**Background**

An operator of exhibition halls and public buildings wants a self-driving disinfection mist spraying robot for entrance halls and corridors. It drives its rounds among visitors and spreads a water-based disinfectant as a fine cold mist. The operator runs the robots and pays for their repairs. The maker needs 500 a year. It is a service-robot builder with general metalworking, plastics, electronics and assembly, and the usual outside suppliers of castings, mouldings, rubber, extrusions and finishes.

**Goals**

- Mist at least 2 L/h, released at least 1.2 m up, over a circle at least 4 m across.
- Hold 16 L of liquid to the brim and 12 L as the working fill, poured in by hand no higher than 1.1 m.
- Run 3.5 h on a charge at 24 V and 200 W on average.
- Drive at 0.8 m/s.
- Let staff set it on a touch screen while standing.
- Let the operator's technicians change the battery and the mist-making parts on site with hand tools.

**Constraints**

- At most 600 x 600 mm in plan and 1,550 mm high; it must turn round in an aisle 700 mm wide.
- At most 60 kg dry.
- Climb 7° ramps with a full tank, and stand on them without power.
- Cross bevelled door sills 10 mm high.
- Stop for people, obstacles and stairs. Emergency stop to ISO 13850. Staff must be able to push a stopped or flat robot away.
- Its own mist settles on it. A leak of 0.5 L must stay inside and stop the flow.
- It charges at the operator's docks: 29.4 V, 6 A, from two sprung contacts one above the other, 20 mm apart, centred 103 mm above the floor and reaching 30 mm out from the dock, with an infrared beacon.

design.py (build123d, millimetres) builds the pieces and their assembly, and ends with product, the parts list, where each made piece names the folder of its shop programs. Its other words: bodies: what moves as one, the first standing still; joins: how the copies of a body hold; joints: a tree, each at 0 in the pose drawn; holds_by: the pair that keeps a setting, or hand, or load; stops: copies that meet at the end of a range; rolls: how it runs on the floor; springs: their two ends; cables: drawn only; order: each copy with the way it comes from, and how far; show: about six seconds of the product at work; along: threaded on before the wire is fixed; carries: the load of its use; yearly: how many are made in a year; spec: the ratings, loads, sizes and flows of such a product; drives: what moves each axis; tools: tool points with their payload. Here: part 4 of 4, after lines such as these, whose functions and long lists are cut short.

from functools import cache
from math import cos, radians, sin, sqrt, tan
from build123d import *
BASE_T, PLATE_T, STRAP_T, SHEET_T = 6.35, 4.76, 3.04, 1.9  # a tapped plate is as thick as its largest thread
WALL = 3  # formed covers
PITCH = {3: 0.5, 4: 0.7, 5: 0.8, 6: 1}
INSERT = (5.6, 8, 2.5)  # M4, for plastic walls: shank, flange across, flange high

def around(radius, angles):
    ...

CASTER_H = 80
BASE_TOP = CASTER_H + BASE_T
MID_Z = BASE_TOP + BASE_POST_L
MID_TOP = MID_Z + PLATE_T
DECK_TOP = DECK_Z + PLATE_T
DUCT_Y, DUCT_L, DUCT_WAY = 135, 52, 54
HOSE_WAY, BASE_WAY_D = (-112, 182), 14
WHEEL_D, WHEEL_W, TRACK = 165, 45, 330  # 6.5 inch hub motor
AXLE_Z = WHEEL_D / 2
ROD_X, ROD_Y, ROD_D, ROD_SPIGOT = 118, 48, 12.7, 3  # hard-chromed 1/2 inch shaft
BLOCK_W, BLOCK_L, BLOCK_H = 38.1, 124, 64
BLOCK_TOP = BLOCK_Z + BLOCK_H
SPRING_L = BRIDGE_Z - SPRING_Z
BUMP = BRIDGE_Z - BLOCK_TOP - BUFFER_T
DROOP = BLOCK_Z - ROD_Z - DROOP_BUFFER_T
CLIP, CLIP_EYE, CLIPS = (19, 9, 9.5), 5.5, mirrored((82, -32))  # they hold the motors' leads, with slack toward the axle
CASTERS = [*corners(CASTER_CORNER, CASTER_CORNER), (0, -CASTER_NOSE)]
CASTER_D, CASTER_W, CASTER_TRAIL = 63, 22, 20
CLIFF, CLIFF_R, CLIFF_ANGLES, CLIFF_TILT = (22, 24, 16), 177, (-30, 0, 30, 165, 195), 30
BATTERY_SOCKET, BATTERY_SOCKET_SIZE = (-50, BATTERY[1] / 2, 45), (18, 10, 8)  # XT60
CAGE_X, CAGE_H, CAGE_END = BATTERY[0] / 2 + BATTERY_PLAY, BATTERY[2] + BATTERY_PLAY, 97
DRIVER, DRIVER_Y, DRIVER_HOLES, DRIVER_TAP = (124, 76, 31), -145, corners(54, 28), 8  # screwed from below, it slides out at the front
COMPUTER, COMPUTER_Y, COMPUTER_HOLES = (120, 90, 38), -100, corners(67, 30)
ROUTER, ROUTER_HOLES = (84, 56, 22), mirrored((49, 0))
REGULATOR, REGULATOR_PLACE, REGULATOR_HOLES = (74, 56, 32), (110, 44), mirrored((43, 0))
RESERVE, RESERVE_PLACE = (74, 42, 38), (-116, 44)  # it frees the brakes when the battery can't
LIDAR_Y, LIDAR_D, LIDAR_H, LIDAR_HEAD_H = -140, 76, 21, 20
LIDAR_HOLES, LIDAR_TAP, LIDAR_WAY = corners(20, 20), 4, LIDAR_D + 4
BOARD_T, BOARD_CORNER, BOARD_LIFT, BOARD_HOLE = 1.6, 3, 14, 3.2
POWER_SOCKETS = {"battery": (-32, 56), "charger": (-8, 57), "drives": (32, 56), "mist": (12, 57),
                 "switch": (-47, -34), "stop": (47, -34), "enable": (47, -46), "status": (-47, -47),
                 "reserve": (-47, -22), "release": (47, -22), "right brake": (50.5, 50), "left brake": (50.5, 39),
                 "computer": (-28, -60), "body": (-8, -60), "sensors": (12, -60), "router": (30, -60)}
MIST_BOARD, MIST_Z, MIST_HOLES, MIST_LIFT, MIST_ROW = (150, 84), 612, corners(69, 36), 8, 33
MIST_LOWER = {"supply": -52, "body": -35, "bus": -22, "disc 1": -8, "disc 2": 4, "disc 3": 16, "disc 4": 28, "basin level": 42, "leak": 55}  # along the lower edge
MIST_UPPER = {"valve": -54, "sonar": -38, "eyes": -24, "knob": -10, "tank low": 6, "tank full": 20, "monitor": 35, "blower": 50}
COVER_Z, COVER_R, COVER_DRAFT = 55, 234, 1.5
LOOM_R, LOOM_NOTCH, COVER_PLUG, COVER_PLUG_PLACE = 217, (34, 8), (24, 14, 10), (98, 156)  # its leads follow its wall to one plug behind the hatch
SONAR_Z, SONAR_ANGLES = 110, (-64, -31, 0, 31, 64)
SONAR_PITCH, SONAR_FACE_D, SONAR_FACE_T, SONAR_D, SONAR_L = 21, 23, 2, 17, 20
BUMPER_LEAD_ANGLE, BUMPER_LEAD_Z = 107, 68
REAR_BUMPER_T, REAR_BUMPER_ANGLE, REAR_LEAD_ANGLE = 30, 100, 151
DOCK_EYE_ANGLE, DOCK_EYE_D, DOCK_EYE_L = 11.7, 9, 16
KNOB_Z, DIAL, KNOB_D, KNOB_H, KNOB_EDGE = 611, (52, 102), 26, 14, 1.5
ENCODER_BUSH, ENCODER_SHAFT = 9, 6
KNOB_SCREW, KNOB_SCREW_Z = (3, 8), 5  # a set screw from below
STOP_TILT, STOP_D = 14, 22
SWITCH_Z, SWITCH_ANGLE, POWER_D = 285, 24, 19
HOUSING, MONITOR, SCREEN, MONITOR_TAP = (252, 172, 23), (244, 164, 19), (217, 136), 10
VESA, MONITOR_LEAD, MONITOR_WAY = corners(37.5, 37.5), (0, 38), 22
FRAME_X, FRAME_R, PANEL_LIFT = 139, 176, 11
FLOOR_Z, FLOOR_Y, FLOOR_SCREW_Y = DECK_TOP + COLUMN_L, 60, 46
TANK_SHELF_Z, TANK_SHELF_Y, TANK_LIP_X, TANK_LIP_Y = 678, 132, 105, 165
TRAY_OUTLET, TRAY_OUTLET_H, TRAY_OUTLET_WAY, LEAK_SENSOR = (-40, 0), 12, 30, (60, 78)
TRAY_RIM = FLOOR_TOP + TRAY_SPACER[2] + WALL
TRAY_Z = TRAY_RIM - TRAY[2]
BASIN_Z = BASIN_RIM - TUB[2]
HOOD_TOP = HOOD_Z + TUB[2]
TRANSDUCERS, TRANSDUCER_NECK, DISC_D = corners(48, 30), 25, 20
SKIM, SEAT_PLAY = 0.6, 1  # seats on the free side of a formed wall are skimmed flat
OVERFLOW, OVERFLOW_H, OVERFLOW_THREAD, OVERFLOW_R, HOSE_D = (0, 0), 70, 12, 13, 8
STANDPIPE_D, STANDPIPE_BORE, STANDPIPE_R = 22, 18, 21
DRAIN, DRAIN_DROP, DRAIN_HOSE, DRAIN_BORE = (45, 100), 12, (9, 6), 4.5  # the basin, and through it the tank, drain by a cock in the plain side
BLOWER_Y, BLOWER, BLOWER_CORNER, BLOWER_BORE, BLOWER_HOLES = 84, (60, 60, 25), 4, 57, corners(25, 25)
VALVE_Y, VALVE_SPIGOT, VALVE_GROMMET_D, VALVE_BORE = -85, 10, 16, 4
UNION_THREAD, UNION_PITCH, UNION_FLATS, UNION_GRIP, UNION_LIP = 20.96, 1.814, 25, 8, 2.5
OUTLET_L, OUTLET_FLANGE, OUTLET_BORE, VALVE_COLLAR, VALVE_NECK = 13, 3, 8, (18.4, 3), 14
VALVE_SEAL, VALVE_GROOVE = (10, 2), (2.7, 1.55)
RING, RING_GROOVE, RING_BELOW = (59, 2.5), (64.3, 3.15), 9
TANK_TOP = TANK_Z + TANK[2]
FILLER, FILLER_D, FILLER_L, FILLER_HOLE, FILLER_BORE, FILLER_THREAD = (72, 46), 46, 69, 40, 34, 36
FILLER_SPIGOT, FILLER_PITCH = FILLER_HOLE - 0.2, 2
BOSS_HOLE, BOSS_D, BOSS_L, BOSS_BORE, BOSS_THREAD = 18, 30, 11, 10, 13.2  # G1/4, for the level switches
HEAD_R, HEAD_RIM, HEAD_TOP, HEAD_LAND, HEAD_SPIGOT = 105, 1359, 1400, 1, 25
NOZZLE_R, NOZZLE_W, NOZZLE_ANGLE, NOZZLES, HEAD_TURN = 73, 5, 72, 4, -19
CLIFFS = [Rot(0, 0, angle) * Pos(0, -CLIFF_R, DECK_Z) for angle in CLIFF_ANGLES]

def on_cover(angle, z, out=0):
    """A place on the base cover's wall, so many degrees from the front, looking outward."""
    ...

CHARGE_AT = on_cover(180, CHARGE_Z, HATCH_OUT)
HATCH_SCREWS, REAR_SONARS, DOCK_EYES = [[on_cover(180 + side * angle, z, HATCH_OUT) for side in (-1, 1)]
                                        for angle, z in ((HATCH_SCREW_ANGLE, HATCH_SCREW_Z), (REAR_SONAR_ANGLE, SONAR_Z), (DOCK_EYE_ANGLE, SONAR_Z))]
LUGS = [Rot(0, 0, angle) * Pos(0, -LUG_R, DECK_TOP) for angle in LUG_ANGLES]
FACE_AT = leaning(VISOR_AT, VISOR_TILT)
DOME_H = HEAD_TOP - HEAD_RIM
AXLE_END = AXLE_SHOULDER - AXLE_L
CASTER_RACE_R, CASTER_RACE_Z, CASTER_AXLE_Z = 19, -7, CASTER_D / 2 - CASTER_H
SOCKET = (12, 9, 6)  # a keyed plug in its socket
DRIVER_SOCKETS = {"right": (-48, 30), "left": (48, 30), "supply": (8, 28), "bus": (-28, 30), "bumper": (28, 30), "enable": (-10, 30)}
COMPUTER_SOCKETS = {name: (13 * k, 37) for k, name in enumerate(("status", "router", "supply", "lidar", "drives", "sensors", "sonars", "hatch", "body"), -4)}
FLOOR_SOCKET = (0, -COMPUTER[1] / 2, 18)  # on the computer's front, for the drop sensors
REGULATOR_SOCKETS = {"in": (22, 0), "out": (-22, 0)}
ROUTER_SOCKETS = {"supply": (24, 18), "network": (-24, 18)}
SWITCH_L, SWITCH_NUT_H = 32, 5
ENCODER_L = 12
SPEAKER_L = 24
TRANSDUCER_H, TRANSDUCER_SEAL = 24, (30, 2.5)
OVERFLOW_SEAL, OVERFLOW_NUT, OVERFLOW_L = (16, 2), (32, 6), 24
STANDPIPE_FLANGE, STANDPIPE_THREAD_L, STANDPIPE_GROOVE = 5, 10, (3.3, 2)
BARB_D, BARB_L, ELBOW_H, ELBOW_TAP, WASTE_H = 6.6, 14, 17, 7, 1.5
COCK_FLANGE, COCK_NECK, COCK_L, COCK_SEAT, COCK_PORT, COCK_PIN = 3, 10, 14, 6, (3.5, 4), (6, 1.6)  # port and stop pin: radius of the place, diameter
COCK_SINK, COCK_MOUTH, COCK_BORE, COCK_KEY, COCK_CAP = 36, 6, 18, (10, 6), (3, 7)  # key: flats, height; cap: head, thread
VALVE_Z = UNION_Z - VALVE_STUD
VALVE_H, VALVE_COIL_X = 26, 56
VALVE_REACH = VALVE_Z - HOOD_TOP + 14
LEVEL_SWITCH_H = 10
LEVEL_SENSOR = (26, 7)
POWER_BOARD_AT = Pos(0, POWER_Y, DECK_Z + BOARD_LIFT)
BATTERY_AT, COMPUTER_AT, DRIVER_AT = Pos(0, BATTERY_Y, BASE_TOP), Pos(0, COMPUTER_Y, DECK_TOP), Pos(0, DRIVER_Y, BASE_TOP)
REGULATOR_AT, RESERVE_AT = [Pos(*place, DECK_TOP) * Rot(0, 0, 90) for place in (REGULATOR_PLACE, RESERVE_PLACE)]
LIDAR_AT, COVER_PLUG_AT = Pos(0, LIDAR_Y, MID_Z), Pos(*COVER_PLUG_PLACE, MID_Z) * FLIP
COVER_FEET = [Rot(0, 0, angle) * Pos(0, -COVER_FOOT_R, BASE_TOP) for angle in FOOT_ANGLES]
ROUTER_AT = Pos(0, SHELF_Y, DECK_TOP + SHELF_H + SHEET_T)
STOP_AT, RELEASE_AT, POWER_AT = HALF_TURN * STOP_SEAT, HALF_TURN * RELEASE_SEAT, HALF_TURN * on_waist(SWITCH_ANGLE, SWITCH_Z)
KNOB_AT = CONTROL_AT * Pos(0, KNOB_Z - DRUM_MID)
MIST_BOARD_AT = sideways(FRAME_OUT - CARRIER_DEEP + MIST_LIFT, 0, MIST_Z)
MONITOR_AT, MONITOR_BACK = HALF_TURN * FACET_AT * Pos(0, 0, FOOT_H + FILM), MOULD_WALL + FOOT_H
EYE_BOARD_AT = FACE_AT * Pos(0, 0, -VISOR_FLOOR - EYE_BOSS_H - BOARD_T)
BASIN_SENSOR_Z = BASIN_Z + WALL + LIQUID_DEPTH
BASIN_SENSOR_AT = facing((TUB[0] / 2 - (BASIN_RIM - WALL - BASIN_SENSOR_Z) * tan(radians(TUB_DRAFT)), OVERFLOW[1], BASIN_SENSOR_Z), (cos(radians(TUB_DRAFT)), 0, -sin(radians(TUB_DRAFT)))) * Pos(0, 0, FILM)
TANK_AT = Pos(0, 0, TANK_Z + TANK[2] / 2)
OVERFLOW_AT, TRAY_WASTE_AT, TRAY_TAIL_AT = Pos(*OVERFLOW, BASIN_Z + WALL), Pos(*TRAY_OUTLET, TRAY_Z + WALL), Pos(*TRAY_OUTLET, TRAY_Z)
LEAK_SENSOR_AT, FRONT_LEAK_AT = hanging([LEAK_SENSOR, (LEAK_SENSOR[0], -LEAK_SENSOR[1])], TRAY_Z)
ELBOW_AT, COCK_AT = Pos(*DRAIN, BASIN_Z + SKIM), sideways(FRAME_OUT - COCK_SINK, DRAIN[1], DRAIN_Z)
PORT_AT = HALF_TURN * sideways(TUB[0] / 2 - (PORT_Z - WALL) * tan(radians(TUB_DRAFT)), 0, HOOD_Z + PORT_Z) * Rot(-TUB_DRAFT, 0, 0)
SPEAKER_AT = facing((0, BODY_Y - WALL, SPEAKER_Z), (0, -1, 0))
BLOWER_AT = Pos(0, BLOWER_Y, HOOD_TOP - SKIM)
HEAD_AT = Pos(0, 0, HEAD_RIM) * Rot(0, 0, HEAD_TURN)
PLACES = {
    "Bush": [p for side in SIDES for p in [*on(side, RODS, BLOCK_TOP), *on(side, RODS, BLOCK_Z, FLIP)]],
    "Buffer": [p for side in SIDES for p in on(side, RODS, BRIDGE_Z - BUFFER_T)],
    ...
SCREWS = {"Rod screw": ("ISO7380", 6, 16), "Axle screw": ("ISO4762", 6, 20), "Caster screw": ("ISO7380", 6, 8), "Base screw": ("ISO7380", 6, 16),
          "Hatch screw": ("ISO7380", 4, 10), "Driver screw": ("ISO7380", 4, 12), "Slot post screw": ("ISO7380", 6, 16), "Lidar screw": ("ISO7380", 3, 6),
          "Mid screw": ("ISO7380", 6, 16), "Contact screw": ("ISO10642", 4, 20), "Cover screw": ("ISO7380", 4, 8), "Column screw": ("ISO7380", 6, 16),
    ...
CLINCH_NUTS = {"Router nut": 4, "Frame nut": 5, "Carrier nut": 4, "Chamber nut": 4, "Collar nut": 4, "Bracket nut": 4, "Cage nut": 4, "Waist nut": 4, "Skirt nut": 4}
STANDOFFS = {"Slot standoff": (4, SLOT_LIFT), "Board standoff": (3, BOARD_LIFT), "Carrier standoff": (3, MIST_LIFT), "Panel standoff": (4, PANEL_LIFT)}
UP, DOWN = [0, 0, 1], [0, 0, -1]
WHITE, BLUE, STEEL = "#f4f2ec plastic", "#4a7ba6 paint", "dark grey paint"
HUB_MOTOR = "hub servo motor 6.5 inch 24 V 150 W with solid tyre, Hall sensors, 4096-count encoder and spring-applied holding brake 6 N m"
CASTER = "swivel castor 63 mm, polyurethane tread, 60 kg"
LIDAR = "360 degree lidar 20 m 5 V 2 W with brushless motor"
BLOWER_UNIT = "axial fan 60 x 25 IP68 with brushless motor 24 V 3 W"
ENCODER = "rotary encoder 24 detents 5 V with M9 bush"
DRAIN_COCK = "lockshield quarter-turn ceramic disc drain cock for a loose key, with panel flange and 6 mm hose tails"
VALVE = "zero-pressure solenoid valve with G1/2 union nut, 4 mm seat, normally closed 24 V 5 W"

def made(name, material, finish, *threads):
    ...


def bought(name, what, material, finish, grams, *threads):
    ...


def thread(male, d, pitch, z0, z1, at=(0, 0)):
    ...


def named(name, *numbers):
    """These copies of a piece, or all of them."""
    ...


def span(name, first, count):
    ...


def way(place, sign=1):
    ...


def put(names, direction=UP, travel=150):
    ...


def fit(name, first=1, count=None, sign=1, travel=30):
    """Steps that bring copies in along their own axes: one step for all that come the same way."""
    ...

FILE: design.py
def group(name, first, steps, direction=UP, travel=250, path=None):
    """Built aside, then fitted as one: straight, or by the moves of a path, which are listed from its place outward."""
    return [{"group": name, "steps": [{"put": [first] if isinstance(first, str) else first}, *steps]},
            {"put": ["@" + name], "path": path} if path else put("@" + name, direction, travel)]


def joined(names, other, kind):
    return [[name, other, kind] for name in names]


def lead(d, *points, finish="black rubber", start="frame"):
    """A cable along straight runs, each corner rounded to three and a half diameters."""
    points, radius = [Vector(p) for p in points], 3.5 * d
    runs = [(b - a).normalized() for a, b in zip(points, points[1:])]
    through = [(points[0], runs[0])]
    for corner, a, b in zip(points[1:], runs, runs[1:]):
        half = radians(a.get_angle(b)) / 2
        cut, middle = radius * tan(half), corner + (b - a).normalized() * radius * (1 / cos(half) - 1)
        through += [(corner - a * cut, a), *[(middle, (a + b).normalized())] * (half > 0.4), (corner + b * cut, b)]
    through.append((points[-1], runs[-1]))
    return {"d": d, "finish": finish, "through": [[start if k == 0 else "frame", [round(v, 2) for v in p], [round(v, 3) for v in t]] for k, (p, t) in enumerate(through)]}


def at(place, x=0, y=0, z=0):
    return (place * Pos(x, y, z)).position


def over(point, z):
    return Vector(point.X, point.Y, z)


def arch(d, a, b, z, *first, **words):
    """A cable that rises from a, crosses at height z and comes down on b."""
    return lead(d, *first, a, over(a, z), over(b, z), b, **words)


PLUG_H = 10
POWER = {name: at(POWER_BOARD_AT, x, y, BOARD_T + PLUG_H) for name, (x, y) in POWER_SOCKETS.items()}
DRIVE = {name: at(DRIVER_AT, x, y, DRIVER[2] + SOCKET[2]) for name, (x, y) in DRIVER_SOCKETS.items()}
BRAIN = {name: at(COMPUTER_AT, x, y, COMPUTER[2] + SOCKET[2]) for name, (x, y) in COMPUTER_SOCKETS.items()}
RADIO = {name: at(ROUTER_AT, x, y, ROUTER[2] + SOCKET[2]) for name, (x, y) in ROUTER_SOCKETS.items()}
STEADY = {name: at(REGULATOR_AT, x, y, REGULATOR[2] + SOCKET[2]) for name, (x, y) in REGULATOR_SOCKETS.items()}
MIST = {name: at(MIST_BOARD_AT, x, edge * MIST_ROW, BOARD_T + SOCKET[2]) for edge, row in ((-1, MIST_LOWER), (1, MIST_UPPER)) for name, x in row.items()}
FLOOR_END = at(COMPUTER_AT, *FLOOR_SOCKET) - Vector(0, SOCKET[2], 0)
BATTERY_END = at(BATTERY_AT, *BATTERY_SOCKET) + Vector(0, BATTERY_SOCKET_SIZE[2], 0)
MONITOR_END = MONITOR_BACK - SOCKET[2]
# Heights at which cables cross, and the lane in which they pass the tray
BASE_RUN, CLIP_RUN, DECK_RUN = BASE_TOP + CAGE_H + 7, MID_Z - CLIP_EYE, DECK_TOP + 12
BELLY_RUN, DISC_RUN, HOOD_RUN = FLOOR_Z - 13, TRAY_RIM + 4, TANK_SHELF_Z - 10
TRAY_LANE = FRAME_X - 10


def sonar_end(k, barrel, back=0, up=0):
    return at(PLACES["Sonar"][k], barrel * SONAR_PITCH / 2, up, -SONAR_L - back)


def sonar_side(k, barrel):
    """In the base cover the leads leave sideways, so that they lift with it past the mid plate."""
    return at(PLACES["Sonar"][k], barrel * (SONAR_PITCH + SONAR_D) / 2, 0, 4 - SONAR_L)


def on_loom(z, *angles):
    """Points along the base cover's wall, so many degrees from the front."""
    return [(*p, z) for p in around(LOOM_R, [angle - 90 for angle in angles])]


def by_cover_plug(x, y):
    return Vector(COVER_PLUG_PLACE[0] + x, COVER_PLUG_PLACE[1] + y, BASE_RUN)


def up_the_duct(lane, socket, z):
    """From above the battery's cage, across the lidar slot, and down onto a socket over the deck."""
    x, y = lane[0], DUCT_Y + lane[1]
    return (x, y, BASE_RUN), (x, y, z), over(socket, z), socket


def from_driver(d, socket, *way_up, **words):
    return lead(d, DRIVE[socket], over(DRIVE[socket], BASE_RUN), *up_the_duct(*way_up), **words)


def up_the_neck(start, lane, z):
    """From the deck through the neck, out from under the floor, and up past the tray at y = lane."""
    neck = Vector(110 - abs(lane), lane / 3, z)
    return (start, over(start, z), neck, over(neck, BELLY_RUN), (neck.X, lane, BELLY_RUN), (100, lane, BELLY_RUN),
            (TRAY_LANE, lane, FLOOR_Z + 15), (TRAY_LANE, lane, TRAY_RIM + 53))


def before(d, socket):
    """Where a lead turns in to its socket on the mist board."""
    return MIST[socket] + Vector(3.5 * d + 0.2, 0, 0)


def to_mist_board(d, socket, z, *points, **words):
    """From height z it rises through the chamber shelf's slot."""
    return lead(d, *points, over(before(d, socket), z), before(d, socket), MIST[socket], **words)


def from_mist_board(d, socket, lift, first, *points):
    """Up from the board, and away over the hood in a lane of its own."""
    return lead(d, MIST[socket], before(d, socket), over(before(d, socket), HOOD_RUN + lift), (*first, HOOD_RUN + lift), *points)


def disc_lead(k):
    socket = at(PLACES["Transducer"][k], 0, 0, -TRANSDUCER_H)
    return to_mist_board(3, f"disc {(2, 1, 3, 4)[k]}", DISC_RUN, socket, over(socket, DISC_RUN))


def button_lead(button, socket, lane, z, shift):
    return lead(3, *up_the_neck(POWER[socket], lane, z), (TRAY_LANE, 120, 500 + shift), (110 - shift, 174, 520 + shift), (90 - shift, 178 - shift, 750 + 2 * shift),
                at(button, 0, 0, -SWITCH_L - 14), at(button, 0, 0, -SWITCH_L))


def drop_lead(k, *angles):
    """Over the deck, from one drop sensor's boot to the next."""
    a, b = at(CLIFFS[k], 1.7, 0, PLATE_T), at(CLIFFS[k + 1], -1.7, 0, PLATE_T)
    return lead(3, a, over(a, DECK_RUN), *[(*p, DECK_RUN) for p in around(CLIFF_R - 3, [angle - 90 for angle in angles])], over(b, DECK_RUN), b)


def brake_lead(hand, side, lane, z):
    """The brake's two cores leave the motor's lead at its plug."""
    plug = DRIVE[hand] - Vector(4.2 * side, 0, 0)
    return lead(3, plug, over(plug, BASE_RUN), *up_the_duct(lane, POWER[f"{hand} brake"], z))


def level_lead(k, socket):
    switch = PLACES["Level switch"][k]
    end = at(switch, 0, 0, LEVEL_SWITCH_H + 12)
    return from_mist_board(3, socket, 7 - 3 * k, (90, 135), (end.X + 14 * k, end.Y, HOOD_RUN), end, at(switch, 0, 0, LEVEL_SWITCH_H))


def contact_lead(k, finish):
    """It hangs in a loop, so that the hatch can be laid aside."""
    end, pin = at(PLACES["Contact nut"][k], 0, 0, 7), POWER["charger"] + Vector(5 * k - 2.5, 0, 0)
    return lead(3, end, (end.X, end.Y - 14, end.Z), (55 + 8 * k, 180, end.Z), (25 + 6 * k, 180, BASE_RUN), *up_the_duct((8 + 5 * k, 16 - 2 * k), pin, 275), finish=finish)


def bumper_lead(angle, z, *points):
    """In through the cover's wall, and up through a notch in the base plate's edge."""
    return lead(3, at(on_cover(angle, BUMPER_LEAD_Z)), *on_loom(BUMPER_LEAD_Z, angle), *on_loom(z, angle), *points)


def wheel_unit(k):
    n, bearings = k + 1, span("Hub bearing", 2 * k + 1, 2)
    return group(f"wheel unit {n}", f"Wheel block-{n}", [
        *fit("Bush", 4 * k + 1, 4, travel=40), put([f"Hub stator-{n}", f"Hub brake-{n}", *bearings, f"Hub rotor-{n}", f"Tyre-{n}"], DOWN), put(f"Axle cap-{n}", DOWN),
        *fit("Axle screw", 4 * k + 1, 4), *fit("Guide rod", 2 * k + 1, 2, travel=120), *fit("Buffer", 2 * k + 1, 2), *fit("Droop buffer", 2 * k + 1, 2),
        *fit("Wheel spring", 2 * k + 1, 2, travel=60), put(f"Spring bridge-{n}"), *fit("Rod screw", 2 * k + 1, 2)])


def brackets(first, direction):
    """Two brackets with their nuts, bonded into a shell."""
    return [step for n in (first, first + 1) for step in group(f"bracket {n}", f"Shell bracket-{n}", fit("Bracket nut", 2 * n - 1, 2), direction)]


HANDS = ("right", "left")  # the robot's own: its right is -x
SHELL_WAYS = [[[0, side * 100, 39], [0, side * 300, 0]] for side in (-1, 1)]  # the shells pass between waist and tray, and go home at a slant
CROSS_MEMBERS = ("Body floor-1", "Chamber shelf-1", "Tank shelf-1", "Top bridge-1")

product = {
    "name": "Mist disinfection robot",
    "yearly": 500,
    "pieces": dict([
        *[made(name, "mild steel S235", "black paint") for name in ("Base plate", "Rod stirrup", "Battery bar", "Mid plate", "Lidar plate", "Deck")],
        *[made(name, "steel DC01", STEEL) for name in ("Router shelf", "Waist bracket", "Board carrier", "Chamber shelf", "Tank shelf", "Top bridge")],
        *[made(name, "aluminium 6061-T6", "aluminium") for name in ("Base post", "Slot post", "Column", "Waist post", "Wheel block", "Spring bridge")],
        *[made(name, "ABS", WHITE) for name in ("Front waist", "Rear waist", "Front shell", "Rear shell", "Control panel", "Plain panel", "Monitor housing", "Head cone", "Head dome", "Knob")],
        *[made(name, "ABS", "light grey plastic") for name in ("Basin", "Hood", "Drip tray", "Splash guard", "Mist socket", "Mast collar")],
        *[made(name, "FR4", "green") for name in ("Power board", "Mist board", "Eye board")],
        made("Axle cap", "mild steel S235", "zinc steel"),
        made("Guide rod", "hardened shaft steel", "chrome"),  # sold ground and hard-chromed, with a soft core that takes the threads
        made("Wheel spring", "spring steel", "blackened steel"),
        *[made(name, "aluminium 5052-H32", "aluminium") for name in ("Shell bracket", "Cover bracket", "Battery cage", "Body floor", "Side plate")],
        made("Pad", "foam", "black foam"),
        made("Base cover", "ABS", BLUE),
        made("Battery hatch", "ABS", BLUE),
        made("Visor", "ABS", BLUE),
        made("Sensor band", "ABS", "#c4c2be paint"),
        made("Slot cover", "ABS", "black plastic"),
        made("Charge pad", "acetal (POM)", "black plastic"),
        made("Contact", "brass C260", "nickel"),
        made("Duct", "PVC", "black plastic"),
        made("Mast", "PVC", WHITE),
        made("Overflow bell", "PVC", "light grey plastic"),
        made("Neck trim", "rubber EPDM", "#8f8b84 plastic"),
        made("Filler boot", "rubber EPDM", "#e6e8e4 plastic"),
        made("Crown seal", "rubber EPDM", "#e6e8e4 plastic"),
        *[made(name, "foam", "black foam") for name in ("Chamber gasket", "Monitor gasket")],  # closed-cell EPDM sponge
        made("Tank", "HDPE", "#e6e8e4 plastic"),
        made("Filler neck", "HDPE", "#e6e8e4 plastic"),
        made("Eye window", "acrylic", "#0a0c32 plastic"),
        made("Eye diffuser", "acrylic", "#19d8ff plastic"),
        made("Level window", "acrylic", "#6b645c plastic"),
        made("Dial", "acrylic", "#4a443e plastic"),
        # Machine screws without a lock nut carry a dry locking patch, which their names leave out
        *[(name, {"bought": f"{standard} {'M' * (standard != 'TAPPING')}{size}x{length}", "finish": "stainless steel"}) for name, (standard, size, length) in SCREWS.items()],
        *[(name, {"bought": f"CLINCH M{size}"}) for name, size in CLINCH_NUTS.items()],
        *[(name, {"bought": f"STANDOFF M{size}x{length}"}) for name, (size, length) in STANDOFFS.items()],
        *[(name, {"bought": "ISO10511 M4", "finish": "stainless steel"}) for name in ("Contact nut", "Blower nut")],
        *[(name, {"bought": "ISO7089 M4", "finish": "stainless steel"}) for name in ("Contact washer", "Chamber washer")],
        ("Blower washer", {"bought": "NYLON M4"}),
        bought("Contact spacer", "spacer 4.3 x 6 x 8", "brass", "nickel", 1),
        bought("Chamber spacer", "spacer 4.3 x 6 x 9", "stainless steel", "stainless steel", 1),
        bought("Tray spacer", "spacer 4.3 x 7 x 32", "PA6", "white plastic", 1),
        bought("Hatch insert", "flanged bond-in insert M4 for 3 mm plastics", "brass", "brass", 1, thread(False, 4, PITCH[4], INSERT[2], 0.1 - WALL)),
        ("Knob screw", {"bought": "ISO4026 M{}x{}".format(*KNOB_SCREW)}),
        bought("Waist washer", "large washer ISO 7093 M6", "stainless steel", "stainless steel", 3),
        ("Mast ring", {"bought": "ORING {}x{}".format(*RING), "material": "rubber EPDM"}),
        *[(name, {"bought": "ORING {}x{}".format(*TRANSDUCER_SEAL), "material": "rubber FKM"}) for name in ("Transducer seal", "Standpipe seal")],
        ("Overflow seal", {"bought": "ORING {}x{}".format(*OVERFLOW_SEAL), "material": "rubber FKM"}),

        ("Valve seal", {"bought": "ORING {}x{}".format(*VALVE_SEAL), "material": "rubber FKM"}),
        bought("Hub stator", HUB_MOTOR, "steel", "copper", 1350),
        bought("Hub brake", HUB_MOTOR, "steel", "blackened steel", 350),
        bought("Hub bearing", HUB_MOTOR, "steel", "steel", 40),
        bought("Hub rotor", HUB_MOTOR, "aluminium", "aluminium", 1100),
        bought("Tyre", HUB_MOTOR, "rubber", "black rubber", 420),
        bought("Caster plate", CASTER, "steel", "zinc steel", 105),
        bought("Caster fork", CASTER, "steel", "zinc steel", 80),
        bought("Caster wheel", CASTER, "polyurethane", "dark grey plastic", 75),
        bought("Bush", "linear ball bush LMB8UU 1/2 x 7/8 x 1-1/4 inch, sealed", "steel", "steel", 42),
        bought("Buffer", "rubber washer 12 x 28 x 3", "rubber NR", "black rubber", 2),
        bought("Droop buffer", "rubber buffer ring 12 x 28 x 18", "rubber NR", "black rubber", 10),
        bought("Battery", "lithium-ion battery pack 24 V 30 Ah with protection board, thermistor and XT60 socket", "plastic", "#2a5fb0 plastic", 4800),
        bought("Motor driver", "dual hub servo driver 24 V 2 x 15 A with CAN, a 1 A brake output and two quick-stop inputs", "aluminium", "black paint", 430,
               *[thread(False, 4, PITCH[4], 0, DRIVER_TAP, p) for p in DRIVER_HOLES]),
        bought("Computer", "fanless navigation computer 12 V 15 W with inertial sensor, CAN, RS485 and analogue inputs", "aluminium", "dark grey paint", 620),
        bought("Router", "wireless router 5 V 2 W", "plastic", "light grey plastic", 90),
        bought("Regulator", "potted buck-boost converter 18-36 V to 24 V 8 A", "aluminium", "aluminium", 300),
        bought("Reserve pack", "lithium primary battery pack 24 V 1.5 Ah, eight CR123A cells with thermistor, protection fuse and keyed two-pole socket, in a flanged case", "plastic", "black plastic", 200),
        bought("Lidar base", LIDAR, "plastic", "black plastic", 130, *[thread(False, 3, 0.5, 0, LIDAR_TAP, p) for p in LIDAR_HOLES]),
        bought("Lidar head", LIDAR, "plastic", "black plastic", 60),
        bought("Sonar", "twin ultrasonic range sensor 5 V 0.1 W RS485", "plastic", "#2b2724 plastic", 14),
        bought("Bumper", "switching safety edge 25 x 9, 900 long, self-adhesive", "rubber EPDM", "black rubber", 200),
        bought("Rear bumper", "hollow switching safety edge 25 x 30, 410 long, 18 overtravel, self-adhesive", "rubber EPDM", "black rubber", 160),
        bought("Drop sensor", "infrared time-of-flight floor sensor 5 V 0.2 W RS485", "plastic", "black plastic", 10),
        bought("Dock eye", "infrared beacon receiver 5 V 0.01 W in a 9 mm sleeve", "plastic", "black plastic", 2),
        bought("Stop button", "emergency stop button 22 mm IP65 latching normally closed 24 V 3 A", "plastic", "red plastic", 45, thread(True, STOP_D, 1, 0, -16)),
        bought("Stop button nut", "panel nut M22x1", "plastic", "black plastic", 2, thread(False, STOP_D, 1, 0, SWITCH_NUT_H)),
        bought("Power switch", "latching push switch 19 mm 24 V 3 A", "stainless steel", "stainless steel", 25, thread(True, POWER_D, 1, 0, -16)),
        bought("Release button", "momentary push button 19 mm IP65 normally open 24 V 3 A", "stainless steel", "stainless steel", 25, thread(True, POWER_D, 1, 0, -16)),
        *[bought(name, "panel nut M19x1", "brass", "nickel", 6, thread(False, POWER_D, 1, 0, SWITCH_NUT_H)) for name in ("Power switch nut", "Release button nut")],
        bought("Cover plug", "keyed 8-way connector pair on a self-adhesive base", "PA6", "black plastic", 5),
        bought("Cover seal", "self-adhesive rubber edge trim 5 x 4, 1280 long", "rubber EPDM", "black rubber", 16),
        bought("Panel seal", "self-adhesive EPDM sponge tape 6 x 1, 1560 long", "foam", "#e6e8e4 plastic", 2),
        bought("Base grommet", "rubber grommet 8 x 14 x 6.4", "rubber EPDM", "black rubber", 1),
        bought("Duct grommet", "rubber grommet 50 x 54 x 4.8", "rubber EPDM", "black rubber", 5),
        bought("Edge grommet", "grommet strip for 2 mm sheet, 280 long", "rubber EPDM", "black rubber", 4),
        bought("Cable clip", "self-adhesive cable clip 5 mm", "PA6", "white plastic", 1),
        bought("Valve grommet", "bell-mouthed rubber grommet 10 x 16 x 3", "rubber EPDM", "black rubber", 3),
        bought("Port plug", "oval blanking grommet 120 x 44 x 3", "rubber EPDM", "black rubber", 21),
        bought("Dam", "self-adhesive rubber strip 8 x 10, 200 long", "rubber EPDM", "black rubber", 14),
        bought("Transducer", "ultrasonic atomizer unit 1.7 MHz 24 V 30 W 650 mL/h with driver, thermal cut-out and keyed socket", "plastic", "black plastic", 70, thread(True, TRANSDUCER_NECK, 1.5, 0, 11)),
        bought("Transducer nut", "ABS lock nut M25x1.5", "ABS", "white plastic", 3, thread(False, TRANSDUCER_NECK, 1.5, 0, 6)),
        bought("Overflow", f"bulkhead standpipe M25x1.5, {OVERFLOW_H} high, with {STANDPIPE_BORE} mm bore", "PP", "white plastic", 16, thread(True, TRANSDUCER_NECK, 1.5, 0, -STANDPIPE_THREAD_L)),
        bought("Tray waste", "flush waste screw M12x1.5 with 8 mm bore", "PP", "white plastic", 1, thread(True, OVERFLOW_THREAD, 1.5, 0, 1 - WALL - ELBOW_TAP)),
        bought("Tray tail", "straight bulkhead tail M12x1.5 with 6 mm hose barb", "PP", "white plastic", 4, thread(False, OVERFLOW_THREAD, 1.5, 0, -ELBOW_TAP)),
        bought("Tray outlet", f"rubber overflow plug for an 8 mm waste, {TRAY_OUTLET_H} high", "rubber EPDM", "black rubber", 1),
        bought("Drain waste", "flush hollow screw M12x1.5", "PP", "white plastic", 1, thread(True, OVERFLOW_THREAD, 1.5, 0, SKIM - WALL - ELBOW_TAP + 1)),
        bought("Drain elbow", "bulkhead elbow M12x1.5 with 6 mm hose barb", "PP", "white plastic", 7, thread(False, OVERFLOW_THREAD, 1.5, 0, -ELBOW_TAP)),
        bought("Drain hose", "silicone hose 6 x 9", "silicone", "white plastic", 3),
        bought("Hose clip", "spring hose clip 9 mm", "stainless steel", "stainless steel", 1),
        bought("Drain cock", DRAIN_COCK, "PP", "white plastic", 9, thread(False, COCK_BORE, 1.5, COCK_SINK + COCK_MOUTH, COCK_SINK + COCK_MOUTH - COCK_CAP[1] - 3)),
        bought("Cock knob", DRAIN_COCK, "PP", "white plastic", 2),
        bought("Drain cap", "screw plug M18x1.5 with hexagon socket and seal", "PP", WHITE, 2, thread(True, COCK_BORE, 1.5, 0, -COCK_CAP[1])),
        bought("Overflow nut", "ABS lock nut M25x1.5", "ABS", "white plastic", 3, thread(False, TRANSDUCER_NECK, 1.5, 0, OVERFLOW_NUT[1])),
        bought("Level sensor", "contactless capacitive liquid level sensor 5 V with open-collector output, self-adhesive", "plastic", "black plastic", 8),
        bought("Blower frame", BLOWER_UNIT, "plastic", "black plastic", 45),
        bought("Blower wheel", BLOWER_UNIT, "plastic", "black plastic", 25),
        bought("Tank boss", "spin-weld tank fitting G1/4", "HDPE", "white plastic", 7, thread(False, BOSS_THREAD, 1.337, 0, BOSS_L)),
        bought("Level switch", "optical liquid level switch G1/4 5 V with seal", "plastic", "black plastic", 8, thread(True, BOSS_THREAD, 1.337, 0, -9)),
        bought("Outlet boss", "spin-weld tank fitting G1/2 male with a flat face", "HDPE", "white plastic", 6, thread(True, UNION_THREAD, UNION_PITCH, OUTLET_FLANGE, OUTLET_L)),
        bought("Valve", VALVE, "PP", "white plastic", 95),
        bought("Valve nut", VALVE, "PP", "white plastic", 3, thread(False, UNION_THREAD, UNION_PITCH, -1.5, UNION_GRIP)),
        bought("Filler cap", "vented tank cap M36x2 with seal", "PP", WHITE, 22, thread(True, FILLER_THREAD, FILLER_PITCH, 0, -10)),
        bought("Monitor", "10.1 inch touch monitor IP65 with computer and amplifier 12 V 10 W, VESA 75", "plastic", "black plastic", 720, *[thread(False, 4, PITCH[4], 0, MONITOR_TAP, p) for p in VESA]),
        bought("Speaker", "loudspeaker 66 mm 8 ohm 5 W with adhesive gasket", "steel", "black paint", 90),
        bought("Encoder", ENCODER, "zinc", "zinc", 8, thread(True, ENCODER_BUSH, 0.75, 0, 8)),
        bought("Encoder shaft", ENCODER, "aluminium", "aluminium", 2),
        bought("Encoder nut", "panel nut M9x0.75", "brass", "nickel", 1, thread(False, ENCODER_BUSH, 0.75, 0, 2)),
    ]),
    "bodies": {
        "frame": ["Base plate-1"],
        **{f"{hand} suspension": [*[f"{name}-{k + 1}" for name in ("Wheel block", "Axle cap", "Hub stator", "Hub brake")], *span("Bush", 4 * k + 1, 4),
                                  *span("Axle screw", 4 * k + 1, 4), *span("Hub bearing", 2 * k + 1, 2)] for k, hand in enumerate(HANDS)},
        **{f"{hand} wheel": [f"Hub rotor-{k + 1}", f"Tyre-{k + 1}"] for k, hand in enumerate(HANDS)},
        **{f"caster {part} {n}": [f"Caster {part}-{n}"] for n in range(1, len(CASTERS) + 1) for part in ("fork", "wheel")},
        "lidar head": ["Lidar head-1"],
        "blower wheel": ["Blower wheel-1"],
        "knob": ["Encoder shaft-1", "Knob-1", "Knob screw-1"],
        "cock knob": ["Cock knob-1"],
    },
    "joins": [
        *[join for k in (0, 1) for join in joined(span("Bush", 4 * k + 1, 4), f"Wheel block-{k + 1}", "glue")],  # retaining compound, cured on the rod
        *[[f"{name}-{n}", f"Guide rod-{n}", "press"] for name in ("Buffer", "Droop buffer") for n in range(1, 5)],
        # Standoffs and clinch nuts are pressed in until the sheet flows into their knurl and groove, which are drawn plain
        *joined(named("Slot standoff"), "Mid plate-1", "press"),
        *joined(named("Board standoff"), "Deck-1", "press"),
        *joined(named("Carrier standoff"), "Board carrier-1", "press"),
        *joined(named("Cage nut"), "Battery cage-1", "press"),
        *[[f"Waist nut-{n}", f"Waist bracket-{n}", "press"] for n in range(1, len(LUGS) + 1)],
        *[[f"Skirt nut-{n}", f"Cover bracket-{n}", "press"] for n in range(1, len(COVER_FEET) + 1)],
        *joined(named("Carrier nut"), "Side plate-2", "press"),
        *[join for k in (0, 1) for join in joined(span("Panel standoff", 8 * k + 1, 8), f"Side plate-{k + 1}", "press")],
        *[join for k, member in enumerate(CROSS_MEMBERS) for join in joined(span("Frame nut", 4 * k + 1, 4), member, "press")],
        *[[f"Bracket nut-{n}", f"Shell bracket-{(n + 1) // 2}", "press"] for n in range(1, 9)],
        *joined(named("Router nut"), "Router shelf-1", "press"),
        *joined(named("Chamber nut"), "Chamber shelf-1", "press"),
        *joined(named("Collar nut"), "Top bridge-1", "press"),
        *joined([*named("Cable clip"), "Cover plug-1"], "Mid plate-1", "glue"), ["Pad-1", "Battery bar-1", "glue"],
        ["Pad-2", "Side plate-1", "glue"], ["Pad-3", "Side plate-2", "glue"], *joined(named("Pad", 4, 5), "Top bridge-1", "glue"),
        *joined(["Sensor band-1", "Bumper-1", "Rear bumper-1", "Cover seal-1", *span("Sonar", 1, 5), *named("Hatch insert"), *named("Cover bracket")], "Base cover-1", "glue"),
        *joined([*named("Sonar", 7, 8), *named("Dock eye")], "Battery hatch-1", "glue"),
        ["Duct-1", "Slot cover-1", "glue"], ["Neck trim-1", "Front waist-1", "glue"], ["Neck trim-2", "Rear waist-1", "glue"],
        *joined(["Duct-2", "Splash guard-1", "Mist socket-1"], "Hood-1", "glue"),
        *joined(["Level sensor-1", *named("Transducer nut")], "Basin-1", "glue"), *joined(["Level sensor-2", "Level sensor-3"], "Drip tray-1", "glue"), ["Overflow bell-1", "Splash guard-1", "glue"],
        *joined(["Shell bracket-1", "Shell bracket-2", "Visor-1", "Sonar-6", "Dam-1", "Crown seal-1"], "Front shell-1", "glue"),
        *joined(["Shell bracket-3", "Shell bracket-4", "Speaker-1", "Dam-2"], "Rear shell-1", "glue"),
        *joined(["Eye window-1", "Eye diffuser-1", "Eye diffuser-2"], "Visor-1", "glue"),
        *joined(["Level window-1", "Dial-1", "Panel seal-1"], "Control panel-1", "glue"), ["Panel seal-2", "Plain panel-1", "glue"],
        *joined(named("Monitor gasket"), "Monitor housing-1", "glue"),
        ["Head dome-1", "Head cone-1", "glue"], ["Head cone-1", "Mast-1", "glue"],
        *joined(["Filler neck-1", "Outlet boss-1", *named("Tank boss")], "Tank-1", "weld"),  # spin welds, by friction
        *joined(named("Mast ring", 1, 2), "Mast-1", "press"),  # the mast is only pushed through its O-rings, and pulls out by hand
        ["Filler boot-1", "Filler neck-1", "press"], ["Filler boot-1", "Rear shell-1", "snap"], ["Tray outlet-1", "Tray waste-1", "press"],
        *joined(["Drain elbow-1", "Drain cock-1"], "Drain hose-1", "press"), *joined(named("Hose clip"), "Drain hose-1", "clamp"),
    ],
    "joints": [
        # The wheels drop below the casters' plane to keep their grip in dips and on thresholds.
        *[{"name": f"{hand} suspension", "type": "slide", "on": "frame", "moves": f"{hand} suspension", "at": [side * ROD_X, ROD_Y, BLOCK_TOP - BLOCK_H / 2],
           "axis": UP, "range": [-DROOP, BUMP]} for side, hand in zip((-1, 1), HANDS)],
        *[{"name": f"{hand} wheel", "type": "hinge", "on": f"{hand} suspension", "moves": f"{hand} wheel", "at": [side * TRACK / 2, 0, AXLE_Z], "axis": [1, 0, 0]}
          for side, hand in zip((-1, 1), HANDS)],
        *[{"name": f"caster swivel {n}", "type": "hinge", "on": "frame", "moves": f"caster fork {n}", "at": [x, y, CASTER_H + CASTER_RACE_Z], "axis": UP}
          for n, (x, y) in enumerate(CASTERS, 1)],
        *[{"name": f"caster wheel {n}", "type": "hinge", "on": f"caster fork {n}", "moves": f"caster wheel {n}", "at": [x, y + CASTER_TRAIL, CASTER_D / 2], "axis": [1, 0, 0]}
          for n, (x, y) in enumerate(CASTERS, 1)],
        {"name": "lidar", "type": "hinge", "on": "frame", "moves": "lidar head", "at": list(at(LIDAR_AT, 0, 0, LIDAR_H + 4)), "axis": UP},
        {"name": "blower", "type": "hinge", "on": "frame", "moves": "blower wheel", "at": [0, BLOWER_Y, HOOD_TOP + 9], "axis": UP},
        {"name": "spray knob", "type": "hinge", "on": "frame", "moves": "knob", "at": list(KNOB_AT.position), "axis": [-1, 0, 0], "holds_by": ["Encoder-1", "Encoder shaft-1"]},
        {"name": "drain cock", "type": "hinge", "on": "frame", "moves": "cock knob", "at": list(at(COCK_AT, 0, 0, COCK_L - 2)), "axis": [1, 0, 0], "range": [0, 90],
         "holds_by": ["Drain cock-1", "Cock knob-1"]},
    ],
    "stops": [*[{"joint": f"{hand} suspension", "at": end, "between": [f"Wheel block-{k + 1}", f"{buffer}-{2 * k + 1}"]}
                for k, hand in enumerate(HANDS) for end, buffer in ((BUMP, "Buffer"), (-DROOP, "Droop buffer"))],
              *[{"joint": "drain cock", "at": end, "between": ["Cock knob-1", "Drain cock-1"]} for end in (0, 90)]],
    "springs": [{"copy": f"Wheel spring-{k + 1}", "from": [f"{HANDS[k // 2]} suspension", list(place.position)], "to": ["frame", list(at(place, 0, 0, SPRING_L))]}
                for k, place in enumerate(PLACES["Wheel spring"])],
    "drives": [
        *[{"joint": f"{hand} wheel", "by": [f"Hub stator-{k + 1}", f"Hub rotor-{k + 1}"], "rated": 5, "peak": 12, "speed": 560, "brake": True} for k, hand in enumerate(HANDS)],
        {"joint": "lidar", "by": ["Lidar base-1", "Lidar head-1"], "rated": 0.01, "peak": 0.02, "speed": 3600},
        {"joint": "blower", "by": ["Blower frame-1", "Blower wheel-1"], "rated": 0.005, "peak": 0.01, "speed": 18000},
    ],
    "tools": [{"on": "Tank-1", "at": list(TANK_AT.position), "payload_kg": 16}],  # the tank full to its brim; 12 litres are the working fill
    "rolls": {"along": [0, -1, 0], "wheels": [*[[f"{hand} wheel", f"Tyre-{k + 1}"] for k, hand in enumerate(HANDS)],
                                              *[[f"caster wheel {n}", f"Caster wheel-{n}"] for n in range(1, len(CASTERS) + 1)]]},
    "carries": [{"on": ["Tank-1"], "newtons": 160}],
    # Rails. Battery, 24 V 30 Ah, through a 25 A fuse; the dock feeds it 29.4 V 6 A by the contacts, two diodes and a 10 A fuse. A bleeder keeps the contacts dead off the dock.
    #   24 V switched: main relay K1, whose coil the power switch closes; feeds the converters.
    #   24 V stop rail, 20 A: relay K2; feeds the motor driver (13 A) and, by a 10 A fuse, the regulator.
    #   24 V regulated, 5.5 A, from a pack of 21 to 29.4 V: the mist board.
    #   12 V 3 A: computer; by the mist board, monitor and eyes. 5 V 2 A: router, and by the computer, lidar, sonars, drop sensors and dock eyes.
    # Stop button: it opens the driver's enable, so the motors brake, and K2's coil, which cuts the stop rail half a second later.
    #   The holding brakes, 8 W each, close whenever that rail is dead. The robot starts again only from its touch screen.
    # Brake rail, 24 V 0.7 A: fed through diodes by the driver's brake output, or by the release button for as long as it is held.
    #   The button draws on the battery, by a 2 A fuse of its own ahead of main fuse and relays, or else on the reserve pack, which lasts an hour and a half.
    #   Two diodes in series, one of them silicon, keep the battery from charging the reserve's primary cells.
    #   So a robot that is stopped, switched off, flat or hung rolls away for 15 N, and is braked again when the hand lets go.
    # Hub motors, with Hall sensors and encoders: motor driver, through the hollow axle. Both bumpers, in series at the cover's plug: the driver's second quick-stop input.
    # Lidar, front sonars, drop sensors, rear sonars with dock eyes (three RS485 chains), driver (CAN), router and mist board (RS485): computer.
    # The dock's, the battery's and the stop button's voltage: dividers on the power board, and the computer's analogue inputs.
    # Four transducers, blower and valve: the mist board's transistors. Basin and leak sensors (the tray's two share one input), low and full switches and knob: its inputs. Chest sonar: its bus. Loudspeaker: monitor.
    # Sockets of one board that differ in their pins differ in series, gender or number of ways, so no lead fits where it does harm.
    "cables": [
        lead(7, BATTERY_END, BATTERY_END + Vector(0, 28, 0), (2, BATTERY_END.Y + 28, BASE_RUN), *up_the_duct((2, 6), POWER["battery"], 296), finish="red rubber"),
        from_driver(7, "supply", (14, -2), POWER["drives"], 296, finish="red rubber"),
        from_driver(4, "bus", (-7, -19), BRAIN["drives"], 312), from_driver(3, "enable", (7, -15), POWER["enable"], 266),
        contact_lead(0, "black rubber"), contact_lead(1, "red rubber"),
        *[lead(5, (side * (TRACK / 2 + AXLE_END + 4), 0, AXLE_Z), (x, 0, AXLE_Z), (x, 22, 118), (x, y + 24, CLIP_RUN), (x, y - 16, CLIP_RUN), over(DRIVE[hand], CLIP_RUN), DRIVE[hand],
               start=f"{hand} suspension") for side, hand, (x, y) in zip((-1, 1), HANDS, CLIPS)],
        brake_lead("right", -1, (-16, -11), 257), brake_lead("left", 1, (19, -10), 270),
        lead(4, *[(x, y, MID_TOP + 5) for x, y in ((0, LIDAR_Y + LIDAR_D / 2), (0, -80), (50, -45), (-50, 25), (0, 70), (0, DUCT_Y - 14))],  # with slack, to lower the lidar
             (0, DUCT_Y - 14, 305), over(BRAIN["lidar"], 305), BRAIN["lidar"]),
        *[lead(3, sonar_side(k, 1), sonar_side(k + 1, -1)) for k in range(len(SONAR_ANGLES) - 1)],
        lead(3, sonar_side(4, 1), *on_loom(SONAR_Z, 80, 95, 110, 125), by_cover_plug(28, -3), by_cover_plug(COVER_PLUG[0] / 2, -3)),
        bumper_lead(BUMPER_LEAD_ANGLE, 102, *on_loom(102, 118, 130), by_cover_plug(28, 3), by_cover_plug(COVER_PLUG[0] / 2, 3)),
        bumper_lead(REAR_LEAD_ANGLE, 130, by_cover_plug(0, 21), by_cover_plug(0, COVER_PLUG[1] / 2)),
        lead(3, by_cover_plug(-COVER_PLUG[0] / 2, 3), by_cover_plug(-43, 3), *up_the_duct((21, 2), BRAIN["sonars"], 323)),
        lead(3, by_cover_plug(-COVER_PLUG[0] / 2, -3), over(by_cover_plug(-32, -3), BASE_RUN - 3), over(DRIVE["bumper"], BASE_RUN - 3), DRIVE["bumper"]),
        lead(3, FLOOR_END, FLOOR_END - Vector(0, 13, 0), over(at(CLIFFS[0], -1.7), FLOOR_END.Z), at(CLIFFS[0], -1.7, 0, PLATE_T)),
        drop_lead(0), drop_lead(1), drop_lead(2, *range(45, 151, 15)), drop_lead(3),
        lead(3, sonar_end(6, 1), sonar_end(6, 1, 16), sonar_end(7, -1, 16), sonar_end(7, -1)),
        *[lead(3, at(eye, 0, 0, -DOCK_EYE_L), at(eye, 0, -4, -DOCK_EYE_L - 14), sonar_end(k, barrel, 14, -4), sonar_end(k, barrel, 0, -4)) for eye, k, barrel in zip(DOCK_EYES, (6, 7), (-1, 1))],
        lead(3, sonar_end(6, 1, 0, 4), sonar_end(6, 1, 16, 4), (45, 185, BASE_RUN), *up_the_duct((17, 9), BRAIN["hatch"], 318)),
        lead(3, at(POWER_AT, 0, 0, -SWITCH_L), at(POWER_AT, 0, 0, -SWITCH_L - 14), (-86, 90, 240), (-86, -6, 268), over(POWER["switch"], 268), POWER["switch"]),
        button_lead(STOP_AT, "stop", 72, 272, 5), button_lead(RELEASE_AT, "release", 77, 260, 0),
        *[arch(2, at(RESERVE_AT, pole, 0, RESERVE[2] + SOCKET[2]), POWER["reserve"] + Vector(0, pole, 0), 282, finish=finish)
          for pole, finish in ((1.25, "red rubber"), (-1.25, "black rubber"))],
        arch(4, POWER["computer"], BRAIN["supply"], 284), arch(3, POWER["sensors"], BRAIN["sensors"], 290), arch(3, POWER["status"], BRAIN["status"], 284),
        arch(3, POWER["router"], RADIO["supply"], 314), arch(3, BRAIN["router"], RADIO["network"], 314),
        lead(5, POWER["mist"], over(POWER["mist"], 284), (50, 62, 284), over(STEADY["in"], 284), STEADY["in"], finish="red rubber"),
        to_mist_board(5, "supply", 525, *up_the_neck(STEADY["out"], -79, 290), finish="red rubber"),
        to_mist_board(4, "body", 525, *up_the_neck(POWER["body"], -73, 298)),
        to_mist_board(4, "bus", 525, *up_the_neck(BRAIN["body"], -67, 306)),
        *[disc_lead(k) for k in range(len(TRANSDUCERS))],
        to_mist_board(3, "basin level", BASIN_SENSOR_Z, at(BASIN_SENSOR_AT, 0, 0, LEVEL_SENSOR[1]), at(BASIN_SENSOR_AT, 0, 0, 16)),
        to_mist_board(3, "leak", 500, at(LEAK_SENSOR_AT, LEVEL_SENSOR[0] / 2, 0, 4), (95, 66, TRAY_Z - 4), (TRAY_LANE, 66, TRAY_Z - 4), (TRAY_LANE, 66, TRAY_RIM + 43)),
        lead(3, at(FRONT_LEAK_AT, 0, -LEVEL_SENSOR[0] / 2, 3), at(LEAK_SENSOR_AT, 0, LEVEL_SENSOR[0] / 2, 3)),
        from_mist_board(3, "blower", 0, (75, BLOWER_Y), (52, BLOWER_Y, HOOD_TOP + 15), (BLOWER[0] / 2, BLOWER_Y, HOOD_TOP + 15)),
        from_mist_board(3, "valve", 0, (95, VALVE_Y), (75, VALVE_Y, VALVE_Z - VALVE_H / 2), (VALVE_COIL_X, VALVE_Y, VALVE_Z - VALVE_H / 2)),
        level_lead(0, "tank low"), level_lead(1, "tank full"),
        from_mist_board(3, "knob", 0, (50, 42), (-105, 42, HOOD_RUN), (-108, 0, KNOB_Z), at(KNOB_AT, 0, 0, -ENCODER_L)),
        from_mist_board(3, "eyes", 7, (100, -150), (25, -178, HOOD_RUN), at(EYE_BOARD_AT, 0, 0, -38), at(EYE_BOARD_AT, 0, 0, -7)),
        from_mist_board(3, "sonar", 3.5, (108, -155), (40, -187, HOOD_RUN), sonar_end(5, 1, 17), sonar_end(5, 1)),
        from_mist_board(4, "monitor", 6, (105, 150), (70, 186, HOOD_RUN), at(MONITOR_AT, -70, -68, -8), at(MONITOR_AT, -70, 10, -7),
                        at(MONITOR_AT, -3, MONITOR_LEAD[1], -28), at(MONITOR_AT, -3, MONITOR_LEAD[1], MONITOR_END)),
        lead(3, at(MONITOR_AT, 3, MONITOR_LEAD[1], MONITOR_END), at(MONITOR_AT, 3, MONITOR_LEAD[1], -24), at(MONITOR_AT, 70, 10, -7), at(MONITOR_AT, 70, -68, -8),
             (-75, 185, 780), at(SPEAKER_AT, 0, 0, SPEAKER_L + 14), at(SPEAKER_AT, 0, 0, SPEAKER_L)),
        lead(HOSE_D, at(TRAY_TAIL_AT, 0, 0, -ELBOW_TAP - 3 - BARB_L), (*TRAY_OUTLET, 320), (-50, 128, 305), (-2, DUCT_Y - 3, 255), (-2, DUCT_Y - 3, BASE_RUN),
             (-80, DUCT_Y + 7, BASE_RUN), (*HOSE_WAY, 125), (*HOSE_WAY, COVER_Z), finish="white plastic"),
    ],
    "order": [
        {"put": ["Base plate-1"]}, *fit("Rod stirrup", travel=60), *fit("Stirrup screw"),
        *group("cage", "Battery cage-1", fit("Cage nut", travel=10)), *fit("Cage screw", 1, 4),
        *wheel_unit(0), *wheel_unit(1), *fit("Base screw"),
        *[put([f"Caster {part}-{n}" for part in ("plate", "fork", "wheel")], DOWN) for n in range(1, len(CASTERS) + 1)], *fit("Caster screw"),
        *fit("Base post"), *fit("Post screw"), put("Base grommet-1", UP, 30),
        *group("mid plate", "Mid plate-1", [*fit("Slot standoff", sign=-1), *fit("Slot post"), *fit("Slot post screw", 1, 4),
                                            *fit("Cable clip"), put("Cover plug-1", DOWN, 30), put("Duct grommet-1", UP, 30)]),
        *fit("Mid screw"), *group("slot cover", "Slot cover-1", [put("Duct-1")]), *fit("Cover screw"),
        *group("deck", "Deck-1", [*fit("Board standoff", sign=-1), *fit("Column"), *fit("Column screw"), *fit("Waist post"), *fit("Deck screw"),
                                  *fit("Drop sensor", sign=-1), *fit("Sensor screw")]),
        *fit("Slot post screw", 5),
        # Lidar and driver go in from the front of the finished chassis, as they are changed in service
        *group("lidar", "Lidar plate-1", [put(["Lidar base-1", "Lidar head-1"]), *fit("Lidar screw")], path=[[0, 0, -46], [0, -200, 0]]), *fit("Lidar plate screw"),
        put("Motor driver-1", [0, -1, 0]), *fit("Driver screw"),
        put("Power board-1", UP, 200), *fit("Board screw", 1, 4), put("Computer-1"), *fit("Unit screw", 1, 4),
        *group("router", "Router shelf-1", [*fit("Router nut"), put("Router-1"), *fit("Unit screw", 5, 2)]), put(["Regulator-1", "Reserve pack-1"], UP, 200),
        *[step for n in range(1, len(LUGS) + 1) for step in group(f"waist bracket {n}", f"Waist bracket-{n}", fit("Waist nut", n, 1, travel=10))], *fit("Unit screw", 7),
        *group("front waist", "Front waist-1", [put("Neck trim-1")]), *fit("Waist washer"), *fit("Waist screw"),
        *group("base cover", "Base cover-1", [
            put("Sensor band-1", [0, -1, 0]), *fit("Sonar", 1, 5), put(["Bumper-1", "Rear bumper-1"]), *fit("Hatch insert"), put("Cover seal-1", UP, 30),
            *[step for n in range(1, len(COVER_FEET) + 1) for step in
              group(f"cover bracket {n}", f"Cover bracket-{n}", fit("Skirt nut", n, 1, travel=10), DOWN, 80)]], UP, 400),
        *fit("Skirt screw"),
        *group("floor", "Body floor-1", fit("Frame nut", 1, 4)), *fit("Floor screw"), *fit("Tray spacer"),
        *group("tray", "Drip tray-1", [*group("tray tail", "Tray tail-1", fit("Overflow seal", 1, 1), DOWN), put("Tray waste-1"), put("Tray outlet-1", UP, 30),
                                       put(["Level sensor-2", "Level sensor-3"], DOWN, 30)]),
        *fit("Tray screw", travel=45),
        *group("right side", "Side plate-1", [*fit("Panel standoff", 1, 8, -1), *fit("Pad", 2, 1)], [-1, 0, 0]),
        *group("left side", "Side plate-2", [*fit("Panel standoff", 9, 8, -1), *fit("Carrier nut"), *fit("Pad", 3, 1)], [1, 0, 0]),
        *fit("Flange screw"),
        {"group": "chamber", "steps": [
            {"put": ["Chamber shelf-1"]}, *fit("Frame nut", 5, 4), *fit("Chamber nut"), put("Edge grommet-1", UP, 30),
            *group("hood", "Hood-1", [put("Mist socket-1"), put("Mast ring-1", UP, 30), *fit("Blower washer", 1, 4, travel=100), *fit("Blower screw", travel=100),
                                      put(["Blower frame-1", "Blower wheel-1"]), *fit("Blower washer", 5), *fit("Blower nut"),
                                      put(["Duct-2", "Splash guard-1"], DOWN), put("Overflow bell-1", DOWN), put("Valve grommet-1", UP, 30)], DOWN),
            put("Port plug-1", way(PORT_AT), 60), put("Chamber gasket-1", DOWN),
            *group("basin", "Basin-1", [*fit("Transducer nut", travel=100), put("Standpipe seal-1", UP, 100),
                                        put("Overflow-1"), put("Overflow nut-1", DOWN, 30), put("Level sensor-1", way(BASIN_SENSOR_AT), 40),
                                        *group("drain", "Drain elbow-1", [*fit("Overflow seal", 2), put("Drain hose-1", [1, 0, 0], 40),
                                                                          put(named("Hose clip"), [1, 0, 0], 100)], DOWN), put("Drain waste-1")], DOWN),
            *fit("Chamber spacer"), *fit("Chamber washer"), *fit("Chamber screw")]},
        put("@chamber", [0, -1, 0], 400), *fit("Frame screw", 1, 4), put(["Drain cock-1", "Cock knob-1"], [1, 0, 0], 80), *fit("Cock screw"),
        *group("tank shelf", "Tank shelf-1", fit("Frame nut", 9, 4), [0, -1, 0], 400), *fit("Frame screw", 5, 4),
        *group("tank", "Tank-1", [put("Filler neck-1"), *fit("Tank boss"), put("Outlet boss-1", DOWN, 30), *fit("Level switch", travel=40),
                                  *group("valve", ["Valve-1", "Valve nut-1"], [put("Valve seal-1", UP, 30)], DOWN)], UP, 400),
        *group("top bridge", "Top bridge-1", [*fit("Frame nut", 13), *fit("Collar nut"), *fit("Pad", 4), put("Mast collar-1"),
                                              put("Mast ring-2", UP, 30), *fit("Collar screw")]),
        *fit("Frame screw", 9),
        *group("mist board", "Board carrier-1", [*fit("Carrier standoff", sign=-1), put("Mist board-1", [1, 0, 0]), *fit("Board screw", 5)], [1, 0, 0]), *fit("Carrier screw"),
        *group("front", "Front shell-1", [
            *brackets(1, [0, 1, 0]), *fit("Sonar", 6, 1), *fit("Dam", 1, 1), put("Crown seal-1", [0, 1, 0], 80),
            *group("visor", "Visor-1", [put("Eye window-1", way(FACE_AT)), put(named("Eye diffuser", 1, 2), way(FACE_AT))], way(FACE_AT)),
            put("Eye board-1", [0, 1, 0], 250), *fit("Eye screw")], path=SHELL_WAYS[0]),
        *group("rear", "Rear shell-1", [
            *brackets(3, [0, -1, 0]), put("Speaker-1", [0, -1, 0]), *fit("Dam", 2),
            put(["Stop button-1", "Release button-1"], way(STOP_AT), 50), put(["Stop button nut-1", "Release button nut-1"], way(STOP_AT, -1), 40),
            *group("monitor housing", "Monitor housing-1", [*fit("Monitor gasket", 1, 1, -1), *fit("Monitor gasket", 2)], way(MONITOR_AT)),
            put("Monitor-1", way(MONITOR_AT)), *fit("Monitor screw")], path=SHELL_WAYS[1]),
        *fit("Bracket screw"),
        # The transducers go in through the closed body's side windows, as they are changed in service
        *[step for n, (x, _) in enumerate(TRANSDUCERS, 1) for step in
          group(f"transducer {n}", f"Transducer-{n}", fit("Transducer seal", n, 1), path=[[0, 0, -12.5], [3.5 * x, 0, 0]])],
        *group("control panel", "Control panel-1", [put(["Level window-1", "Dial-1"], [-1, 0, 0]), put(["Encoder-1", "Encoder shaft-1"], [1, 0, 0]), put("Panel seal-1", [1, 0, 0]),
                                                    put("Encoder nut-1", [-1, 0, 0]), put("Knob-1", [-1, 0, 0]), put("Knob screw-1", DOWN, 20)], [-1, 0, 0]),
        *group("plain panel", "Plain panel-1", [put("Panel seal-2", [-1, 0, 0])], [1, 0, 0]), *fit("Panel screw"),
        put("Drain cap-1", [1, 0, 0], 30), put("Filler boot-1"), put("Filler cap-1"),

        # The power switch's lead is long enough to be plugged in with the rear half beside the robot
        *group("rear waist", "Rear waist-1", [put("Power switch-1", way(POWER_AT), 50), put("Power switch nut-1", way(POWER_AT, -1), 40), put("Neck trim-2")], [0, 1, 0], 300),
        *fit("Service screw"),
        *group("mast", "Mast-1", group("head", "Head cone-1", [put("Head dome-1")]), UP, 450),
        put("Battery-1", [0, 1, 0], 350), *group("battery bar", "Battery bar-1", fit("Pad", 1, 1), [0, 1, 0]), *fit("Cage screw", 5, travel=90),
        *group("hatch", "Battery hatch-1", [*fit("Sonar", 7), *fit("Dock eye"), put("Charge pad-1", way(CHARGE_AT)), *fit("Contact spacer", sign=-1), *fit("Contact"),
                                            *fit("Contact screw"), *fit("Contact washer"), *fit("Contact nut")], [0, 1, 0]),
        *fit("Hatch screw"),
    ],
    "show": [
        {"light": True, "move": {"spray knob": 180, "lidar": 720, "blower": 1080}, "seconds": 1},
        {"move": {"roll": 700, "lidar": 2520, "blower": 4320}, "seconds": 2.5},
        {"move": {**{f"caster swivel {n}": 180 for n in range(1, len(CASTERS) + 1)}, "lidar": 3060, "blower": 5400}, "seconds": 0.7},
        {"move": {"roll": 0, "lidar": 4680, "blower": 8280}, "seconds": 2.3},
    ],
    "spec": {
        "size": [486, 507, HEAD_TOP],
        "grams": 48000,
        "volts": 24, "watts": 200, "run_hours": 3.5,
        "flows": [{"of": "air", "in": list(at(BLOWER_AT, 20, 8, BLOWER[2] - 1)), "out": list(at(HEAD_AT, NOZZLE_R, 0, DOME_H - 20)), "bore": 4},
                  {"of": "water", "in": [*FILLER, TANK_TOP + FILLER_L - 20], "out": [0, VALVE_Y, VALVE_Z - VALVE_REACH + 2], "bore": 3},
                  {"of": "water", "in": [*DRAIN, BASIN_Z + WALL], "out": list(at(COCK_AT, 0, 0, COCK_L + COCK_KEY[1] + BARB_L - 2)), "open": {"drain cock": 90}, "shut": {"drain cock": 0}, "bore": 3}],
    },
}
